We keep getting asked for a proper kerosene table lamp by people with poor or no mains power. They want a flat wick and a glass chimney, something that looks right on a dinner table but is really used. I'd like to make 50,000 a year. It should cost us no more than 7 dollars without the chimney, with tooling paid off by the first year's lamps. We're an ordinary lamp and metalware works: casting, turning, spinning, presswork, wire forming, soldering and plating, with the usual glass, ceramic, plastics, textile and hardware suppliers in reach.

A fill should last twelve hours at full flame, say 30 g of kerosene an hour, and the owner should see at a glance what's left. The flame has to stand at least 200 mm above the table to light past the dishes. The lamp must fit a 180 mm deep shelf, weigh no more than 1.4 kg empty without its chimney, and not tip on a 15 degree slope. People will pick it up full by its top, so nothing may pull apart there. Turning the flame up or down has to work with one finger and the chimney on, with 5 N at most, and the setting has to stay. Once the chimney is off, trimming and lighting the wick shouldn't mean taking the burner off the lamp or finding a place for another loose hot part.

It has to take what the shops already sell. Chimneys have a No. 2 foot, 76.2 mm outside, with glass 2 to 3 mm thick there, and they must stay on while the lamp is carried. Wicks are 22 mm wide and 2.5 mm thick. The burner thread is No. 2 as well, 30.2 mm over the crests with a 2 mm pitch, because we'll also sell the burner as a spare.

---

**What the brief comes down to**

- Fuel: 12 h × 30 g/h = 360 g, or 450 ml at 0.8 g/ml.
- Air: 30 g/h of kerosene needs about 15 times its mass of air, 450 g/h or 0.10 l/s.
- Lifting: about 1.1 kg of lamp and 0.4 kg of fuel hang from the burner. I use 16 N.
- Turning: I assume that the wick drags with 5 N. I also allow for a rough 20 N push at the rim of the control.

**Getting the flame up without starving it**

1. *A bowl on a stem.* The same bowl straight on the table would put the flame at about 160 mm, which is too low. A tall font on the table reaches 200 mm, but the wick must then lift the last fuel some 195 mm. On a stem, the floor of the bowl is at 80 mm and the wick tube's mouth at 235 mm, so the lift never exceeds 155 mm.

2. *Clear glass, wide and shallow.* Glass shows the fuel level. The bowl is 136 mm across and holds about 520 ml up to the ring of beads, adding up its hollow in slices.

3. *A hollow foot, 158 mm across.* It is wider than the bowl, so the foot meets a wall first, and it fits the shelf. It stands on a 77 mm radius. Even with the centre of gravity as high as the neck's top, at 201 mm, the lamp tips only at atan(77/201) = 21 degrees. A solid foot would add about 0.49 l of glass, or 1.2 kg, and break the mass limit.

**Joining brass to glass**

4. *A threaded brass bushing, moulded into the neck.* Cementing a collar on is another hand operation, and the joint would live with kerosene and heat. Here the glassworks forms the neck round the bushing. Glass fills the back of the thread and buries an outturned lip. The lip stops axial travel, so the bushing cannot unscrew from the glass. There is no separate filler: the owner unscrews the burner and pours through the neck.

**A burner made from sheet**

5. *Drawn brass, not turned.* A base turned from bar starts as 208 g of brass (36.8 mm diameter × 22.9 mm). Drawn from 0.4 mm sheet, it weighs about 10 g. With a 7 dollar limit and 50,000 lamps to carry the dies, presswork wins. Brass also solders well and does not rust. It stays bare, since lacquer would burn.

6. *Four clinched tabs hold the burner together.* They are part of the base and fold over the air plate, which also shuts in the wheel chamber's cover. Each is 5.1 mm wide and takes 4 N at no more than 2.4 mm from the wall: 9.6 N·mm / 0.137 mm³ = 70 MPa. If only two carry the load, it is 140 MPa. Quarter-hard C260 yields at about 275 MPa, so the drawn rim must keep at least that temper.

**Moving a soft wick and holding it**

7. *Two toothed wheels on one shaft.* They stand 12 mm apart, so the 22 mm wick is pulled on both halves. They reach through slots in the tube and sink 1 mm into the cotton, while the tube's far wall backs it. One turn moves the wick 2π × 4 = 25 mm. The 14 mm thumbwheel needs 5 N × 4/7 = 2.9 N. Friction of the squeezed cotton holds the setting, so there is no ratchet.

8. *Bearings from two notches.* The base has notches open upward and the cover has notches open downward. The shaft is laid in and the cover closes the bearings, with no separate bushes.

9. *A close tube and a separate vent.* The tube's bore is 22.4 × 2.6 mm, so little room is left for flame beside the wick. A vent of 1.4 mm bore lets air into the font as fuel leaves, and ends under the dome, where vapour goes to the flame.

**Feeding the flame**

10. *Two air streams.* Ten slots (157 mm²) feed the inside of the dome, and 36 holes (137 mm²) feed the space between dome and chimney. At 1 Pa of draught, 294 mm² × 1.29 m/s × 0.6 = 0.23 l/s, about twice the need.

11. *A hinged dome.* A lift-off dome is the loose hot part that the brief rules out. This one swings back 70 degrees to a stop, and a leaf spring catches it when shut. Its flame slot is 30 × 8 mm, longer than the wick is wide, so the flame can spread.

**Holding a blown chimney**

12. *Four spring prongs.* A rigid rim needs clearance for glass tolerances and would then let the chimney rattle. The prongs stand 71.7 mm across when free, so a 76.2 mm foot pushes each out by 2.25 mm. I estimate 3 to 4 N each, to be measured. They are spring steel, brass plated to match. The foot stands on 36 ribs, and air passes beneath it.

**How the pieces are made**

- Bushing, base, cover, air plate, dome: blanked, drawn and pierced. Steps open toward the mouth, and accurate openings are cut after drawing. Threads are rolled.
- Wick tube: pierced, blanked and folded, with its seam braze-welded. The slots stay clear of the bends.
- Wheels and thumbwheel: compound dies, then tumbling.
- Shaft: cold headed from wire, with rolled knurls.
- Prongs and catch: stamped from strip and formed, with bend radii of at least four thicknesses. The prongs are plated, then baked against hydrogen.
- Vent: sawn from drawn tube.
- Bought: glass font, cotton wick and ten brass rivets. The font comes with a warning printed round the front of its foot, black on white, in a baked ink that withstands kerosene. Two lines of 3 mm letters fit the foot's 9.7 mm of upright wall.

**Order of assembly**

1. The glassworks forms the neck round the bushing and prints the warning on the foot.
2. Solder the wick tube and vent into the base.
3. Press a wheel on from each end of the shaft, fit the thumbwheel and peen both ends.
4. Lay the shaft into the base's notches, with the teeth in the tube's slots.
5. Drop in the cover.
6. Rivet the prongs and catch under the air plate, fit the plate and clinch the tabs.
7. Put the dome's tabs through the deck and curl its hinge tongue.
8. Thread the wick and screw the burner into the font.

**Check against the brief**

- Twelve hours: met on volume. 520 ml × 0.8 / 30 g/h = 13.9 h. Whether the wick still lifts 30 g/h when the fuel is low is to be tested.
- Fuel visible: met, through clear glass.
- Flame at 200 mm or more: met, 235 mm.
- 180 mm shelf: met, 158 mm.
- 1.4 kg empty: met by calculation, about 1.1 kg.
- 15 degree slope: met, at least 21 degrees.
- Lifted full by its top: met by calculation for the tabs, 140 MPa against about 275 MPa, when the hand holds the plate. The grip of glass on bushing is to be tested. Missed when the hand holds the dome: about half of the lamp's 15 N then pulls on the catch, which lets go at an estimated 3 to 6 N when oily. The catch must become a latch that only a finger opens, not a pull on the dome. Missed as well when the hand holds the chimney: four prongs at 3 to 4 N, with a friction of 0.3, hold only about 4 N. A sprung band on the air plate, closed round the chimney's foot by a finger lever, must replace them. At a guessed friction of 0.1 for oily glass it has to press with more than 16 N / 0.1 = 160 N in all, spread round the foot; its grip and the glass are to be tested.
- 5 N at the finger: 2.9 N on an assumed wick drag. Force and holding are to be tested. The thumbwheel is 42 mm from the axis, outside the chimney's 38.1 mm radius, so it can be reached with the chimney on.
- Trimming and lighting in place: met. With the wick wound down first, the dome opens 70 degrees and stays attached.
- Chimney: the size is met. The prongs open from 71.7 to 76.2 mm, and the ribs are at full height from 35 to 37.1 mm radius, under glass of 2 or 3 mm. Its hold while carried is to be tested.
- Wick and thread: met, with a 22.4 × 2.6 mm bore, and 30.2 mm over the crests at 2 mm pitch.
- Cost and tooling payback: not costed. Drawn sheet, notch bearings, clinched tabs and the missing filler serve them. Before release, parts and labour must be priced against 7 dollars, and the dies spread over 50,000 lamps.

**Weak spots**

- The wick tube, the vent and a drain hole in the base's floor are always open, so a tipped lamp leaks. The leak has to be measured with a full lamp on its side, and the warning on the foot says never to leave the lamp burning unwatched or within a child's reach. That does not settle it: the buyer must say what leak he allows, and above that the openings need a valve that shuts on tipping.
- A new wick, about 160 mm long, only just reaches the floor of the bowl. Once it has been trimmed a few times, the last fuel is out of its reach, so a longer one must be bought.
- The tube takes the 22 mm wick only; a 25.4 mm one does not go in.
- Nothing stops the wick from being wound too high. That same freedom lets a new one be wound through. The warning on the foot also says to turn the flame up slowly, and down at once if it smokes. Still open: the buyer must be asked whether that is enough, or the raiser needs a stop that can be released for a new wick.
- The catch is the hardest-worked spring, at an estimated 0.5 % strain. The latch that takes its place needs a cycling test.
- The ribbed air plate may thin in drawing, so its blank needs a tryout.
- The moulded-in bushing depends on a glassworks that will handle inserts; one has to be found before release.
- The air flow is calculated and not yet burnt. A trial at 30 g/h must come first.

The model below still has the snap catch and the soft prongs. Both changes hold up its release, because a dropped lamp can start a fire.

design.py (build123d, millimetres) builds the pieces and their assembly, and ends with product, the parts list, where each made piece names the folder of its shop programs. Its other words: bodies: what moves as one, the first standing still; joins: how the copies of a body hold; joints: a tree, each at 0 in the pose drawn; after: joints that move first; holds_by: the pair that keeps a setting, or hand, or load; flexible: thin and springy; stops: copies that meet at the end of a range; couples: gears, screws, belts and cables; order: each copy with the way it comes from, and how far; show: about six seconds of the product at work; comes_out: pulls right out; bends: pressed aside as the other moves; in_place: wound, tied or threaded where it sits; yearly: how many are made in a year; spec: the ratings, loads, sizes and flows of such a product; lead: screwed in along its way.

FILE: design.py
"""Flat-wick kerosene table lamp: a glass font with a No. 2 brass prong burner."""
import math

from build123d import *


# Glass body. Outlines are (radius, height).
NECK_TOP = 201
THROAT = (16.3, 191.1)  # the hollow ends in the bushing's lower lip
FOOT_RIM = [(72, 0), (79, 0, 2), (79, 7, 2), (76.5, 7, 0.3), (76.5, 19, 2), (73, 19, 1), (72, 17.5)]
FOOT_BAND = [FOOT_RIM[-1], (66, 23.5)]
FONT_BAND = [(66.5, 160.5), (62, 168.5)]
BELL_AND_BOWL = [FOOT_BAND[1], (54, 34), (39, 45.5), (30, 55), (21.5, 69.5), (18.7, 83), (21.5, 96), (26, 102.5), (38, 111.5),
                 (51, 120), (60.5, 129.5), (65.5, 138), (68, 151), FONT_BAND[0]]
SHOULDER = [FONT_BAND[1], (60.5, 168.5), (47, 177.5), (30.5, 184)]
LIP = [(21.8, 197), (18.3, NECK_TOP)]
NECK = [SHOULDER[-1], (29.5, 188, 4), (19.3, 190.5, 1.5), (19.3, 194, 0.8), (*LIP[0], 0.4), (*LIP[1], 0.3), (0, NECK_TOP)]
FOOT_HOLLOW = [(0, 68), (5, 67.5), (11, 64.5), (20, 55), (35, 41), (51, 29), (65, 16), FOOT_RIM[0]]
FONT_HOLLOW = [(0, 80), (4, 80.5), (10, 84), (16, 95), (23, 105.5), (35.5, 114.5), (48.5, 123), (61.5, 139), (64, 152), (58, 165),
               (45, 174.5), (29, 181), (19, 185.5), (THROAT[0], 190)]
BEADS, BEAD_R, BEAD_H, BAR_R, BAR_L = 28, 4.8, 1.8, 0.7, 6
FOOT_BEAD_ANGLE, FONT_BEAD_ANGLE = -3.3, 4.7
LIP_RIBS, LIP_RIB_R, LIP_RIB_H = 36, 1.8, 0.5

# Burner. Heights count from the seat, where the base meets the bushing.
SHEET = 0.4
SEAT_Z = NECK_TOP + SHEET
THREAD_D = 30.2  # No. 2 burner thread, 1-3/16 in, rolled
THREAD_PITCH, THREAD_DEPTH, THREAD_PLAY = 2, 0.7, 0.2  # the play is a side
THREAD_Z = (-7.5, -1.5)
BUSH_R, BUSH_FLANGE_R = THREAD_D / 2 + THREAD_PLAY, 18
BUSH_LIP_R, BUSH_H, BUSH_CORNER = 17.3, 10.5, 1  # the lower lip is buried in the glass
BASE_R, BASE_NECK_R = 18.4, THREAD_D / 2 - THREAD_DEPTH
BASE_FLOOR, BASE_RIM = -9.5, 12.4
CLINCH_ARC, CLINCH_L, CLINCH_SLOT = 16, 2.8, (1.2, 5.3)  # four tabs of the rim, bent over the air plate
COVER_R, COVER_RIM, COVER_CORNER = BASE_R - SHEET - 0.1, 2.2, 1.2  # it stands on the base's shoulder, under the air plate
DRAIN_D, DRAIN_Y = 2, 8  # oil that weeps at the wheels runs back into the font
FIT = 0.2  # play of tubes, tabs, tenon and rivets in their openings

WICK_W, WICK_T, WICK_TOP, WICK_CORNER = 22, 2.5, 61.5, 3  # standard 7/8 in flat wick
WICK_TAIL = [(0, 0, -14), (-2, -1, -29), (-8, -3, -45), (-13, -6, -59), (-5, -9, -75), (10, -10, -82)]
WICK_END, WICK_TWIST = (0.9, 0, -0.4), 62
TUBE_W, TUBE_T = WICK_W + 2 * SHEET + 0.4, WICK_T + 2 * SHEET + 0.1
TUBE_Z = (BASE_FLOOR - 1, 34)
WHEEL_SLOT_W, WHEEL_SLOT_Z = 1.5, (0.2, 11)
VENT_D, VENT_WALL, VENT_L = 2, 0.3, 40
VENT_Y = -(TUBE_T + VENT_D) / 2

WHEEL_D, WHEEL_ROOT_D, WHEEL_T, WHEEL_TEETH, WHEEL_PITCH = 10, 7, 0.8, 12, 12
WHEEL_BITE, WHEEL_BORE = 1, 3.1  # the bore slips over the shaft and is tight on its knurl
WHEEL_X = (-WHEEL_PITCH / 2, WHEEL_PITCH / 2)
SHAFT_D, SHAFT_L, SHAFT_Z = 3, 58, 4.6  # the length is between its shoulders
SHAFT_Y = (WICK_T + WHEEL_D) / 2 - WHEEL_BITE
BAND_D, BAND_X = 4, (WHEEL_PITCH - WHEEL_T) / 2  # a wheel is pressed on from each end, up to this band
KNURL_D, KNURL_X, KNURL_LEAD = 3.2, BAND_X + 1.6, 0.4
JOURNAL_D, JOURNAL_L = 2.2, 2.2  # the far bearing takes the end thrust, between a shoulder and a peened head
NOTCH_PLAY = 0.15
LEDGE_H, LEDGE_Y = 0.5, (-2, 3.6)  # above the ledge the base's notch widens, to let the teeth into the tube
TENON, PEEN_D, PEEN_H = 2.1, 3.8, 0.6  # peening swells the tenon until it fills the thumbwheel's hole
KNOB_X, KNOB_D, KNOB_T = 42, 14, 1.2
RAW_TENON, RAW_TENON_L, RAW_JOURNAL_L = TENON - FIT, KNOB_T + 2, JOURNAL_L + 1.7  # before peening
KNOB_TEETH, KNOB_MILL = 24, 0.3  # milled edge

# Air plate, dome and springs. Heights count from the top of the plate's deck.
PLATE_R = 38.5
PLATE_T, STEP_R, STEP_H, CURL_R, CURL_ANGLE = 0.6, 32.7, 3.6, 1.2, 170
DECK_Z = BASE_RIM + PLATE_T
RIBS, RIB_H, RIB_ENDS = 36, 0.6, (35, 37.1)  # the chimney stands on these, and air passes under it
OUTER_AIR_D, OUTER_AIR_R = 2.2, 34.9  # a hole between each two ribs feeds the room between dome and chimney
AIR_W, AIR_ENDS = 2.6, (20.6, 24.6)  # slots that feed the dome
AIR_ANGLES = [*range(-20, 21, 10), *range(160, 201, 10)]
DOME_R = 27
DOME_T = 0.5
FLAME_W, FLAME_Z = 8, 26  # the flame slot runs down the crown to this height, and is 30 long
TAB_W, TAB_TAPER, STOP_TAB_L, CATCH_TAB_L = 18, 30, 8.6, 7.5  # the skirt's two tabs
HINGE_W, HINGE_SLIT, HINGE_SLOT = 6, 0.5, 1.5  # the hinge's tongue is cut out of the stop tab
BRIDGE_W, KNUCKLE_R, KNUCKLE_ANGLE = 1.6, 1, 280
HINGE_Y, HINGE_Z = DOME_R + KNUCKLE_R, -PLATE_T / 2
STOP_Y, DOME_OPEN = 21.3, 70  # the stop tab swings up against this edge of its window
PRONG_W, PRONG_T, PRONG_TIP = 2.6, 0.8, 1.3
PRONG_ANGLES = range(45, 360, 90)
PRONG_PATH = [(7, -50, 3.6), (6.9, 148, 3.6), (20.5, -53, 12)]  # straight, then bend angle and mean radius
CATCH_W, CATCH_T, CATCH_TIP, CATCH_ANGLE = 7, 0.2, 2, 270  # leaf under the deck
CATCH_PATH = [(6.1, -73, 1.2), (3.4, -48, 1.2)]  # a nose with a lead-in of 17 and a back of 31 degrees
CATCH_WINDOW_W, CATCH_WINDOW_Z = CATCH_W + 0.8, (-6.1, -1.6)  # in the front tab; the nose snaps into it
FOOT_L, FOOT_W, FOOT_CORNER = 6, 12, 1  # end of prongs and catch, with two rivets side by side
RIVET_D, RIVET_HEAD_D, RIVET_HEAD_H, RIVET_R, RIVET_Y = 2, 3.5, 1.2, 21.7, (-3, 3)

# Drawn shells: one face of the sheet as (radius, height, corner radius). Bushing and base are drawn here without their threads.
BUSHING = [(BUSH_LIP_R, -BUSH_H), (BUSH_R, -BUSH_H, BUSH_CORNER), (BUSH_R, 0, BUSH_CORNER), (BUSH_FLANGE_R, 0)]
BASE = [(BASE_R - CLINCH_L, DECK_Z + SHEET), (BASE_R, DECK_Z + SHEET, 2 * SHEET),  # the tabs
        (BASE_R, 2.4, 1.5), (17.5, 0, 1.2), (BASE_NECK_R, 0, 0.8), (BASE_NECK_R, BASE_FLOOR, 1.4), (0, BASE_FLOOR)]
COVER = [(0, BASE_RIM), (COVER_R, BASE_RIM, COVER_CORNER), (COVER_R, COVER_RIM)]
PLATE = [(0, 0), (STEP_R, 0, 1.6), (STEP_R, -STEP_H, 1), (PLATE_R - CURL_R, -STEP_H)]
CROWN_R, CROWN_Z = 16, 25
DOME = [(-CROWN_R, CROWN_Z), (0, 39.4, 22), (CROWN_R, CROWN_Z, 0.8),  # round crown
        (18.2, CROWN_Z, 1.2), (20.1, 10.7, 1.5), (22, 9, 2.5), (23.2, 5.4, 2.5), (DOME_R, 3.2, 1.8), (DOME_R, 0)]

# The shaft as (radius, length), from the journal's shoulder to the tenon's.
WHEEL_SEAT = [(BAND_D / 2, BAND_X), (KNURL_D / 2, BAND_X), (KNURL_D / 2, KNURL_X), (SHAFT_D / 2, KNURL_X + KNURL_LEAD)]
SHAFT = [(SHAFT_D / 2, -SHAFT_L), *[(r, -KNOB_X - x) for r, x in reversed(WHEEL_SEAT)],
         *[(r, x - KNOB_X) for r, x in WHEEL_SEAT], (SHAFT_D / 2, 0)]


def turned(x, y, angle):
    return tuple(Vector(x, y).rotate(Axis.Z, angle))[:2]


def oblong(x, y, length, width, radius):
    """A rectangle as (x, y, corner radius) rows."""
    return [(x + a * length / 2, y + b * width / 2, radius) for a, b in ((-1, -1), (1, -1), (1, 1), (-1, 1))]


def outline(rows):
    """The face inside (x, y, corner radius) rows."""
    with BuildSketch() as sketch:
        with BuildLine():
            FilletPolyline([row[:2] for row in rows], radius=[row[2] for row in rows], close=True)
        make_face()
    return sketch.sketch


def rounded(rows):
    """A line through (x, y, corner radius) rows."""
    return FilletPolyline([row[:2] for row in rows], radius=[row[2] for row in rows[1:-1]])


def section(rows, thickness):
    """The section of a round shell; the metal lies to the right of the rows."""
    with BuildSketch(Plane.XZ) as sketch:
        with BuildLine():
            rounded(rows)
            offset(amount=thickness, side=Side.RIGHT)
        make_face()
        split(bisect_by=Plane.YZ)
    return sketch.sketch


def rolled_thread(radius, depth):
    """A length of wall of that outer radius, with a round right-hand thread rolled outward (depth > 0) or inward."""
    low, high = THREAD_Z
    steps = round(12 * (high - low) / THREAD_PITCH)
    outer, inner = [], []
    for step in range(steps + 1):
        z = low + (high - low) * step / steps
        rise = depth / 2 * math.sin(math.pi / 2 * min(step / 4, (steps - step) / 4, 1)) ** 2  # runs out at both ends
        plane = Plane(Vector(abs(rise), 0, z).rotate(Axis.Z, 360 * z / THREAD_PITCH))
        outer.append(Wire.make_circle(radius + rise, plane))
        inner.append(Wire.make_circle(radius + rise - SHEET, plane))
    ends = [Face(outer[k], [inner[k]]) for k in (0, -1)]
    return Solid(Shell([*Shell.make_loft(outer).faces(), *Shell.make_loft(inner).faces(), *ends]))


def thread_zone():
    """The room that the threaded length of a wall takes."""
    return Solid.make_cylinder(THREAD_D, THREAD_Z[1] - THREAD_Z[0], Plane.XY.offset(THREAD_Z[0]))


def tube_opening():
    """The opening for wick tube and vent."""
    with BuildSketch() as opening:
        SlotOverall(TUBE_W + FIT, TUBE_T + FIT)
        SlotCenterPoint((0, VENT_Y / 2), (0, VENT_Y), VENT_D + FIT)
    return opening.sketch


def shaft_notch(way, journal_d):
    """Half of a bearing of the shaft, open upward (1) or downward (-1)."""
    with BuildSketch(Plane.YZ) as notch:
        with Locations((SHAFT_Y, SHAFT_Z + way * BASE_RIM / 2)):
            SlotCenterToCenter(BASE_RIM, journal_d + NOTCH_PLAY, rotation=90)
    return notch.sketch


def star(teeth, tip_d, root_d, radius):
    """A toothed outline as (x, y, corner radius) rows; the rounded tips lie on tip_d."""
    def corners(tip):
        return [Vector(root_d / 2 if k % 2 else tip, 0).rotate(Axis.Z, 180 * k / teeth) for k in range(2 * teeth)]
    tip = tip_d / 2
    for _ in range(10):
        point, root = corners(tip)[:2]
        tip = tip_d / 2 + radius * ((point - root).length / root.Y - 1)
    return [(p.X, p.Y, radius) for p in corners(tip)]


WHEEL = star(WHEEL_TEETH, WHEEL_D, WHEEL_ROOT_D, 0.3)
KNOB = star(KNOB_TEETH, KNOB_D, KNOB_D - 2 * KNOB_MILL, 0.6)
AIR_SLOTS = [[turned(r, 0, a) for r in AIR_ENDS] for a in AIR_ANGLES]
OUTER_AIR_HOLES = [turned(OUTER_AIR_R, 0, 360 * (k + 0.5) / RIBS) for k in range(RIBS)]
PRONG_RIVETS = [turned(RIVET_R, y, a) for a in PRONG_ANGLES for y in RIVET_Y]
CATCH_RIVETS = [turned(RIVET_R, y, CATCH_ANGLE) for y in RIVET_Y]
HINGE_TAB_L = math.radians(KNUCKLE_ANGLE) * (KNUCKLE_R + DOME_T / 2) - HINGE_Z

# Openings as (x, y, corner radius) rows
TAB_X, BRIDGE_Y = TAB_W / 2 + FIT, HINGE_Y - BRIDGE_W / 2
TAB_SLOTS = [
    oblong(0, BRIDGE_Y + BRIDGE_W + HINGE_SLOT / 2, HINGE_W + 2 * FIT, HINGE_SLOT, 0.3),  # behind the bridge
    oblong(0, (STOP_Y + BRIDGE_Y) / 2, 2 * TAB_X, BRIDGE_Y - STOP_Y, 1),  # the stop tab's window
    [(-TAB_X, -24.7, 0.3), (-TAB_X, -26.1, 0.3), (0, -29.4, 26), (TAB_X, -26.1, 0.3), (TAB_X, -24.7, 0.3)],  # curved, for the catch tab
    *[[(*turned(x, y, a), r) for x, y, r in oblong(BASE_R + 0.15 - CLINCH_SLOT[0] / 2, 0, *CLINCH_SLOT, 0.2)] for a in PRONG_ANGLES]]
CATCH_WINDOW = oblong(0, sum(CATCH_WINDOW_Z) / 2, CATCH_WINDOW_W, CATCH_WINDOW_Z[1] - CATCH_WINDOW_Z[0], 0.3)
HINGE_WINDOW = oblong(0, -(HINGE_TAB_L + HINGE_SLIT) / 2, HINGE_W + 2 * HINGE_SLIT, HINGE_TAB_L + HINGE_SLIT, 0.2)


def on_band(band, count, angle):
    """Places spaced evenly round a conical band of the glass: x runs up the band, z out of it."""
    low, high = (Vector(r, 0, z) for r, z in band)
    place = Plane((low + high) / 2, high - low, Vector(0, 1, 0).cross(high - low)).location
    return [Rot(0, 0, angle + 360 * k / count) * place for k in range(count)]


def make_font():
    """The glassworks moulds the neck round the bushing: glass fills the back of its thread and buries its lower lip."""
    with BuildPart() as font:
        with BuildSketch(Plane.XZ):
            with BuildLine():
                rounded(FOOT_RIM)
                Line(FOOT_BAND)
                Spline(BELL_AND_BOWL)
                Polyline(*FONT_BAND, SHOULDER[1])
                ThreePointArc(SHOULDER[1:])
                rounded(NECK)
                Polyline(NECK[-1], (0, 0), FOOT_RIM[0])
            make_face()
        revolve(axis=Axis.Z)
        for band, angle in ((FOOT_BAND, FOOT_BEAD_ANGLE), (FONT_BAND, FONT_BEAD_ANGLE)):
            with Locations(on_band(band, BEADS, angle)), Locations((0, 0, BEAD_H - BEAD_R)):
                Sphere(BEAD_R, rotation=(0, 90, 180))
            with Locations(on_band(band, BEADS, angle + 180 / BEADS)):
                Cylinder(BAR_R, BAR_L, rotation=(0, 90, 0))
        with Locations(on_band(LIP, LIP_RIBS, 0)), Locations((0, 0, LIP_RIB_H - LIP_RIB_R)):
            Cylinder(LIP_RIB_R, 0.75 * math.dist(*LIP), rotation=(0, 90, 0))
        with BuildSketch(Plane.XZ):
            with BuildLine():
                Spline(FOOT_HOLLOW)
                Polyline(FOOT_HOLLOW[-1], (0, 0), FOOT_HOLLOW[0])
            make_face()
            with BuildLine():
                Spline(FONT_HOLLOW)
                Polyline(FONT_HOLLOW[-1], THROAT, (0, THROAT[1]), FONT_HOLLOW[0])
            make_face()
        revolve(axis=Axis.Z, mode=Mode.SUBTRACT)
        with Locations((0, 0, SEAT_Z)):
            add(make_bushing(), mode=Mode.SUBTRACT)
    return font.solids().sort_by(SortBy.VOLUME)[-1]


def make_bushing():
    with BuildPart() as bushing:
        revolve(section(BUSHING, SHEET), Axis.Z)
        add(thread_zone(), mode=Mode.SUBTRACT)
        add(rolled_thread(BUSH_R + SHEET, -THREAD_DEPTH))
    return bushing.part


def make_base(rim=None):
    """With a rim given: the base as drawn, without its tabs and its thread."""
    with BuildPart() as base:
        revolve(section(rim or BASE, SHEET), Axis.Z)
        extrude(tube_opening(), BASE_FLOOR, mode=Mode.SUBTRACT)
        with Locations((0, DRAIN_Y)):
            Hole(DRAIN_D / 2)
        extrude(shaft_notch(1, SHAFT_D), BASE_R, mode=Mode.SUBTRACT)
        extrude(shaft_notch(1, JOURNAL_D), -BASE_R, mode=Mode.SUBTRACT)
        with BuildSketch(Plane.YZ):
            with Locations((SHAFT_Y + LEDGE_Y[0], SHAFT_Z + LEDGE_H)):
                RectangleRounded(LEDGE_Y[1] - LEDGE_Y[0], BASE_RIM, SHEET, align=Align.MIN)
        extrude(amount=BASE_R, both=True, mode=Mode.SUBTRACT)
        if not rim:
            with PolarLocations(0, len(PRONG_ANGLES), PRONG_ANGLES[0] + CLINCH_ARC / 2):
                gap = Solid.make_cylinder(BASE_R + 1, CLINCH_L, Plane.XY.offset(BASE_RIM), PRONG_ANGLES.step - CLINCH_ARC)
                add(gap, mode=Mode.SUBTRACT)
            add(thread_zone(), mode=Mode.SUBTRACT)
            add(rolled_thread(BASE_NECK_R, THREAD_DEPTH))
    return base.part


def make_cover():
    with BuildPart() as cover:
        revolve(section(COVER, SHEET), Axis.Z)
        extrude(tube_opening(), BASE_RIM, mode=Mode.SUBTRACT)
        extrude(shaft_notch(-1, SHAFT_D), COVER_R, mode=Mode.SUBTRACT)
        extrude(shaft_notch(-1, JOURNAL_D), -COVER_R, mode=Mode.SUBTRACT)
    return cover.part


def make_wick_tube():
    """Its seam, in the middle of the front wall, is braze-welded shut from end to end."""
    with BuildPart() as tube:
        with BuildSketch(Plane.XY.offset(TUBE_Z[0])):
            SlotOverall(TUBE_W, TUBE_T)
            offset(amount=-SHEET, mode=Mode.SUBTRACT)
        extrude(amount=TUBE_Z[1] - TUBE_Z[0])
        with BuildSketch(Plane.XZ):
            with Locations([(x, sum(WHEEL_SLOT_Z) / 2) for x in WHEEL_X]):
                SlotOverall(WHEEL_SLOT_Z[1] - WHEEL_SLOT_Z[0], WHEEL_SLOT_W, rotation=90)
        extrude(amount=-TUBE_T, mode=Mode.SUBTRACT)
    return tube.part


def make_vent():
    with BuildPart() as vent:
        with BuildSketch():
            Circle(VENT_D / 2)
            Circle(VENT_D / 2 - VENT_WALL, mode=Mode.SUBTRACT)
        extrude(amount=VENT_L)
    return vent.part


def make_shaft(peened=True):
    """The origin is at the shoulder of the tenon. The knurls are drawn plain"""
    tenon, tenon_l, tail_l = (TENON, KNOB_T, JOURNAL_L) if peened else (RAW_TENON, RAW_TENON_L, RAW_JOURNAL_L)
    with BuildPart() as shaft:
        with BuildSketch(Plane.XZ):
            Polygon((0, -SHAFT_L), *SHAFT, (0, 0), align=None)
        revolve(axis=Axis.Z)
        with BuildSketch():
            Rectangle(tenon, tenon)
        extrude(amount=tenon_l)
        with BuildSketch(Plane.XY.offset(-SHAFT_L)):
            Circle(JOURNAL_D / 2)
        extrude(amount=-tail_l)
        if peened:
            with Locations((0, 0, KNOB_T + PEEN_H / 2), (0, 0, -SHAFT_L - JOURNAL_L - PEEN_H / 2)):
                Cylinder(PEEN_D / 2, PEEN_H)
            ends = shaft.edges().sort_by(Axis.Z)
            fillet([ends[0], ends[-1]], 0.4)
    return shaft.part


def make_wick_wheel():
    with BuildPart() as wheel:
        with BuildSketch():
            add(outline(WHEEL))
            Circle(WHEEL_BORE / 2, mode=Mode.SUBTRACT)
        extrude(amount=WHEEL_T)
    return wheel.part


def make_thumbwheel():
    with BuildPart() as knob:
        with BuildSketch():
            add(outline(KNOB))
            Rectangle(TENON, TENON, mode=Mode.SUBTRACT)
        extrude(amount=KNOB_T)
    return knob.part


def rib(radius, arc):
    """A round bar with round ends, or its upper half; its axis lies in the underside of the plate's ledge."""
    with BuildPart() as bar:
        with BuildSketch():
            with Locations((sum(RIB_ENDS) / 2, 0)):
                SlotCenterToCenter(RIB_ENDS[1] - RIB_ENDS[0], 2 * radius)
            split(bisect_by=Plane.XZ, keep=Keep.BOTTOM)
        revolve(axis=Axis.X, revolution_arc=arc)
    return Pos(0, 0, -STEP_H - PLATE_T) * bar.part


def make_air_plate(rim=None, pierced=True):
    """With a rim given: the plate as drawn, before its edge is curled."""
    ridge, groove = rib(RIB_H + PLATE_T, 180), rib(RIB_H, 360)
    with BuildPart() as plate:
        revolve(section(rim or PLATE, PLATE_T), Axis.Z)
        if not rim:
            with BuildSketch(Plane.XZ):
                with BuildLine():
                    JernArc(PLATE[-1], (1, 0), CURL_R, -CURL_ANGLE)
                    offset(amount=PLATE_T, side=Side.RIGHT)
                make_face()
            revolve(axis=Axis.Z)
        with PolarLocations(0, RIBS):
            add(ridge)
            add(groove, mode=Mode.SUBTRACT)
        if pierced:
            with BuildSketch():
                add([tube_opening(), *map(outline, TAB_SLOTS)])
                for inner, outer in AIR_SLOTS:
                    SlotArc(Edge.make_line(inner, outer), AIR_W)
                with Locations(OUTER_AIR_HOLES):
                    Circle(OUTER_AIR_D / 2)
                with Locations(PRONG_RIVETS + CATCH_RIVETS):
                    Circle((RIVET_D + FIT) / 2)
            extrude(amount=-STEP_H - PLATE_T, mode=Mode.SUBTRACT)
    return plate.part

def leaf(path, tip, width, thickness):
    """A bent strip with a wide foot. The origin is in the middle of the foot, between its rivet holes."""
    with BuildPart() as strip:
        with BuildSketch(Plane.XZ):
            with BuildLine():
                point, way = Vector(-FOOT_L / 2, 0), Vector(1, 0)
                for straight, angle, radius in path:
                    bend = JernArc(Line(point, point + way * straight) @ 1, way, radius, angle)
                    point, way = bend @ 1, bend % 1
                Line(point, point + way * tip)
            trace(line_width=thickness)
        extrude(amount=width / 2, both=True)
        with BuildSketch():
            RectangleRounded(FOOT_L, FOOT_W, FOOT_CORNER)
        extrude(amount=thickness / 2, both=True)
        with Locations([(0, y) for y in RIVET_Y]):
            Hole((RIVET_D + FIT) / 2)
    return strip.part


def make_prong():
    """Drawn free: the four stand 72 across, and a chimney spreads them to 76.2."""
    return leaf(PRONG_PATH, PRONG_TIP, PRONG_W, PRONG_T)


def make_catch():
    """Drawn free: the lower edge of the dome's window presses its nose back by 0.3."""
    return leaf(CATCH_PATH, CATCH_TIP, CATCH_W, CATCH_T)

def make_rivet(grip):
    with BuildPart() as rivet:
        with BuildSketch(Plane.XZ):
            with BuildLine():
                shank = Polyline((RIVET_HEAD_D / 2, 0), (RIVET_D / 2, 0), (RIVET_D / 2, -grip), (RIVET_HEAD_D / 2, -grip))
                top = TangentArc((0, RIVET_HEAD_H), shank @ 0, tangent=(1, 0))
                tail = TangentArc((0, -grip - RIVET_HEAD_H), shank @ 1, tangent=(1, 0))
                Line(top @ 0, tail @ 0)
            make_face()
        revolve(axis=Axis.Z)
    return rivet.part


def skirt_tab(side, rows, window=None):
    """A piece of the dome's wall below its rim, at the back (1) or front (-1), with that outline and window."""
    with BuildPart() as tab:
        with BuildSketch(Plane.XZ):
            add(outline(rows))
            if window:
                add(outline(window), mode=Mode.SUBTRACT)
        extrude(amount=DOME_R, dir=(0, side, 0))
        with BuildSketch():
            Circle(DOME_R)
            Circle(DOME_R - DOME_T, mode=Mode.SUBTRACT)
        extrude(amount=-STOP_TAB_L, mode=Mode.INTERSECT)
    return tab.part


def tapered(length):
    tip = TAB_W / 2 - length * math.tan(math.radians(TAB_TAPER))
    return [(-TAB_W / 2, 0, 0), (-tip, -length, 1), (tip, -length, 1), (TAB_W / 2, 0, 0)]


def make_dome(curled=True):
    """The front tab centres the flame slot and takes the catch. The back one is the stop, and has the hinge's tongue in its window."""
    with BuildPart() as dome:
        revolve(section(DOME, DOME_T), Axis.Z)
        with BuildSketch(Plane.YZ):
            with Locations((0, FLAME_Z)):
                RectangleRounded(FLAME_W, 2 * FLAME_W, 2, align=(Align.CENTER, Align.MIN))
        extrude(amount=DOME_R, both=True, mode=Mode.SUBTRACT)
        add(skirt_tab(-1, tapered(CATCH_TAB_L), CATCH_WINDOW))
        add(skirt_tab(1, tapered(STOP_TAB_L), HINGE_WINDOW))
        if curled:
            with BuildSketch(Plane.YZ):
                with BuildLine():
                    root = Line((DOME_R, 0), (DOME_R, HINGE_Z))
                    JernArc(root @ 1, root % 1, KNUCKLE_R, KNUCKLE_ANGLE)
                    offset(amount=DOME_T, side=Side.RIGHT)
                make_face()
            extrude(amount=HINGE_W / 2, both=True)
        else:
            add(skirt_tab(1, oblong(0, -HINGE_TAB_L / 2, HINGE_W, HINGE_TAB_L, 0)))
    return dome.part


def make_wick():
    """Straight in the tube, with the corners of its tip trimmed; the tail hangs twisted in the font."""
    with BuildPart() as wick:
        with BuildSketch(Plane.XY.offset(WICK_TOP)):
            SlotOverall(WICK_W, WICK_T)
        extrude(amount=WICK_TAIL[0][2] - WICK_TOP)
        with BuildSketch(Plane.XZ):
            with Locations((0, WICK_TOP)):
                Rectangle(2 * WICK_W, 2 * WICK_CORNER)
                RectangleRounded(WICK_W + FIT, WICK_W, WICK_CORNER, align=(Align.CENTER, Align.MAX), mode=Mode.SUBTRACT)
        extrude(amount=WICK_T, both=True, mode=Mode.SUBTRACT)
        path = Edge.make_spline(WICK_TAIL, [(0, 0, -1), WICK_END], scale=False)
        for along in (k / 20 for k in range(21)):
            way, twist = path % along, WICK_TWIST * math.sin(math.radians(125 * along)) ** 2
            across = way.cross(Vector(0, 1, 0)).rotate(Axis((0, 0, 0), way), twist)
            with BuildSketch(Plane(path @ along, across, way)):
                SlotOverall(WICK_W, WICK_T)
        loft()
    return wick.part


if __name__ == "__main__":
    seat, deck = Pos(0, 0, SEAT_Z), Pos(0, 0, SEAT_Z + DECK_Z)
    raiser = seat * Pos(0, SHAFT_Y, SHAFT_Z) * Rot(0, 90, 0)
    wheel, prong = make_wick_wheel(), make_prong()
    rivet, catch_rivet = make_rivet(PLATE_T + PRONG_T), make_rivet(PLATE_T + CATCH_T)
    assembly = Compound(children=[
        Location() * make_font(),  # Font-1
        seat * make_bushing(),  # Bushing-1
        seat * make_base(),  # Base-1
        seat * make_wick_tube(),  # Wick tube-1
        seat * Pos(0, VENT_Y, TUBE_Z[0]) * make_vent(),  # Vent-1
        raiser * Pos(0, 0, KNOB_X) * make_shaft(),  # Shaft-1
        *[raiser * Pos(0, 0, x - WHEEL_T / 2) * wheel for x in WHEEL_X],  # Wick wheel
        raiser * Pos(0, 0, KNOB_X) * make_thumbwheel(),  # Thumbwheel-1
        seat * make_cover(),  # Cover-1
        deck * make_air_plate(),  # Air plate-1
        *[deck * Rot(0, 0, a) * Pos(RIVET_R, 0, -PLATE_T - PRONG_T / 2) * prong for a in PRONG_ANGLES],  # Prong
        *[deck * Pos(x, y, 0) * rivet for x, y in PRONG_RIVETS],  # Rivet
        deck * Rot(0, 0, CATCH_ANGLE) * Pos(RIVET_R, 0, -PLATE_T - CATCH_T / 2) * make_catch(),  # Catch-1
        *[deck * Pos(x, y, 0) * catch_rivet for x, y in CATCH_RIVETS],  # Catch rivet
        deck * make_dome(),  # Dome-1
        seat * make_wick(),  # Wick-1
    ])


BRASS = "#5e4d2a antique brass"  # bare brass, in the colour that it ages to


def brass(folder, **words):
    return {"folder": folder, "material": "brass C260", "finish": BRASS, **words}


def rivet_through(thickness):
    return {"bought": f"RIVET {RIVET_D}x{PLATE_T + thickness:g}", "material": "brass C260", "finish": BRASS}


WHEELS = [f"Wick wheel-{n + 1}" for n in range(len(WHEEL_X))]
PRONGS = [f"Prong-{n + 1}" for n in range(len(PRONG_ANGLES))]
RIVETS = [f"Rivet-{n + 1}" for n in range(len(PRONG_RIVETS))] + [f"Catch rivet-{n + 1}" for n in range(len(CATCH_RIVETS))]
WICK_DOWN = TUBE_Z[1] - 3 - WICK_TOP
WIND_DOWN = math.ceil(math.degrees(WICK_DOWN / (WHEEL_D / 2 - WHEEL_BITE))) + 1
UP, DECK, LEDGE = [0, 0, 1], SEAT_Z + DECK_Z, SEAT_Z + DECK_Z - STEP_H

product = {
    "name": "Flat-wick oil lamp",
    "yearly": 50000,
    "pieces": {
        # The warning is ink and not drawn. It reads: Never leave the lamp burning unwatched or within a child's reach.
        # Turn the flame up slowly, and down at once if it smokes.
        "Font": {"bought": "glass lamp font on pedestal foot, No. 2 neck, warning printed on the foot", "material": "glass", "finish": "clear"},
        "Bushing": brass("bushing"),
        "Base": brass("base", set=True),
        "Wick tube": brass("wick_tube"),
        "Vent": brass("vent"),
        "Shaft": brass("shaft", set=True),
        "Wick wheel": brass("wick_wheel"),
        "Thumbwheel": brass("thumbwheel"),
        "Cover": brass("cover"),
        "Air plate": brass("air_plate"),
        "Prong": {"folder": "prong", "material": "spring steel", "finish": BRASS},  # brass plated
        "Rivet": rivet_through(PRONG_T),
        "Catch": {"folder": "catch", "material": "stainless spring steel 301", "finish": "stainless steel", "flexible": True},
        "Catch rivet": rivet_through(CATCH_T),
        "Dome": brass("dome", set=True),
        "Wick": {"bought": "flat woven cotton lamp wick 22 x 2.5", "material": "fabric", "finish": "#d2b07a fabric"},
    },
    "bodies": {
        "font": ["Font-1", "Bushing-1"],
        "burner": ["Base-1", "Wick tube-1", "Vent-1", "Cover-1", "Air plate-1", *PRONGS, "Catch-1", *RIVETS],
        "raiser": ["Shaft-1", "Thumbwheel-1", *WHEELS],
        "wick": ["Wick-1"],
        "dome": ["Dome-1"],
    },
    "joins": [
        ["Font-1", "Bushing-1", "overmould"],  # the lamp maker sends his bushings to the glassworks
        ["Wick tube-1", "Base-1", "solder"],  # soft solder, at the floor only, far from the flame
        ["Vent-1", "Base-1", "solder"],
        ["Base-1", "Air plate-1", "stake"],  # four clinched tabs, which also shut the cover in
        ["Shaft-1", "Thumbwheel-1", "stake"],
        *[[wheel, "Shaft-1", "press"] for wheel in WHEELS],
    ],
    "joints": [
        {"name": "unscrew", "type": "screw", "on": "font", "moves": "burner", "at": [0, 0, SEAT_Z], "axis": UP,
         "pitch": THREAD_PITCH, "range": [0, 360 * (THREAD_Z[1] - THREAD_Z[0]) / THREAD_PITCH], "comes_out": True},
        # The thumbwheel has no stops and winds the whole wick through, either way; these two ranges run from put out to wound far up
        {"name": "thumbwheel", "type": "hinge", "on": "burner", "moves": "raiser", "at": [0, SHAFT_Y, SEAT_Z + SHAFT_Z], "axis": [-1, 0, 0],
         "range": [WIND_DOWN, 0], "holds_by": ["Wick wheel-2", "Wick-1"]},
        {"name": "wick", "type": "slide", "on": "burner", "moves": "wick", "at": [0, 0, SEAT_Z], "axis": UP,
         "range": [WICK_DOWN, 0], "comes_out": True, "holds_by": ["Wick wheel-2", "Wick-1"]},
        {"name": "dome", "type": "hinge", "on": "burner", "moves": "dome", "at": [0, HINGE_Y, DECK + HINGE_Z], "axis": [-1, 0, 0],
         "range": [0, DOME_OPEN], "after": {"wick": WICK_DOWN}, "holds_by": ["Catch-1", "Dome-1"]},
    ],
    "stops": [{"joint": "dome", "at": DOME_OPEN, "between": ["Dome-1", "Air plate-1"]}],
    # Both wheels drive, by teeth that sink into the weave
    "couples": [{"follows": "wick", "drive": "thumbwheel", "between": ["Wick-1", "Wick wheel-2"], "friction": True}],
    "bends": [["Catch-1", "Dome-1"],
              ["Wick-1", "Font-1"]],  # the limp tail lies down on the bottom of the font, and is drawn in one shape
    "spec": {
        "size": [2 * FOOT_RIM[1][0], 2 * FOOT_RIM[1][0], SEAT_Z + WICK_TOP],
        "hot": {"Wick-1": 350},  # its burning tip only, under a flame of some 1000 C
        "work": [{"drive": "thumbwheel", "by": "finger", "out": "wick", "travel": -WICK_DOWN, "newtons": 5}],
        "loads": [{"joint": "thumbwheel", "newton_metres": 0.14},
                  {"joint": "dome", "newtons": 3},
                  {"joint": "unscrew", "newton_metres": 2},  # tightened by hand
                  {"on": "Air plate-1", "newtons": 16, "way": UP}],  # the full lamp, lifted by its burner
        # Air through the dome to the lip of the flame slot; air through the ledge, outside the dome; the font's vent
        "flows": [{"of": "air", "bar": 0, "in": [*AIR_SLOTS[0][0], DECK - PLATE_T / 2], "out": [0, FLAME_W / 2 + 1, DECK + FLAME_Z + 3], "bore": 2},
                  {"of": "air", "bar": 0, "in": [*OUTER_AIR_HOLES[0], LEDGE - PLATE_T + 0.1], "out": [*OUTER_AIR_HOLES[0], LEDGE - 0.1], "bore": 2},
                  {"of": "air", "bar": 0, "in": [0, VENT_Y, SEAT_Z + TUBE_Z[0] + VENT_L - 1], "out": [0, VENT_Y, SEAT_Z + TUBE_Z[0] + 1], "bore": 1}],
    },
    "order": [
        {"put": ["Font-1"]},
        {"put": ["Bushing-1"], "from": UP, "travel": 15},  # at the glassworks, into the mould in which the neck is formed
        {"group": "burner", "steps": [
            {"put": ["Base-1"]},
            {"put": ["Wick tube-1"], "from": UP, "travel": 25},
            {"put": ["Vent-1"], "from": UP, "travel": 50},
            {"group": "raiser", "steps": [
                {"put": ["Shaft-1"]},
                {"put": ["Wick wheel-1"], "from": [-1, 0, 0], "travel": 20},
                {"put": ["Wick wheel-2"], "from": [1, 0, 0], "travel": 45},
                {"put": ["Thumbwheel-1"], "from": [1, 0, 0], "travel": 5}]},
            {"put": ["@raiser"], "path": [[0, 0, LEDGE_H + SHAFT_D / 2 + FIT], [0, LEDGE_Y[1] - SHAFT_D / 2 - FIT, 0], [0, 0, 40]]},
            {"put": ["Cover-1"], "from": UP, "travel": 35},
            {"group": "gallery", "steps": [
                {"put": ["Air plate-1"]},
                *[{"put": [prong], "path": [[*turned(3, 0, a), -9], [*turned(25, 0, a), 0]]} for prong, a in zip(PRONGS, PRONG_ANGLES)],
                {"put": ["Catch-1"], "from": [0, 0, -1], "travel": 10},
                {"put": RIVETS, "from": UP, "travel": 20}]},
            {"put": ["@gallery"], "from": UP, "travel": 35},
            {"put": ["Dome-1"], "from": UP, "travel": 35},
            {"put": ["Wick-1"], "in_place": "threaded"}]},
        {"put": ["@burner"], "from": UP, "travel": 100, "lead": THREAD_PITCH, "at": [0, 0, SEAT_Z]},
    ],
    "show": [
        {"move": {"thumbwheel": WIND_DOWN}, "seconds": 1.8},
        {"move": {"dome": DOME_OPEN}, "seconds": 1.2},
        {"move": {"dome": 0}, "seconds": 1.2},
        {"move": {"thumbwheel": 0}, "seconds": 1.8},
    ],
}
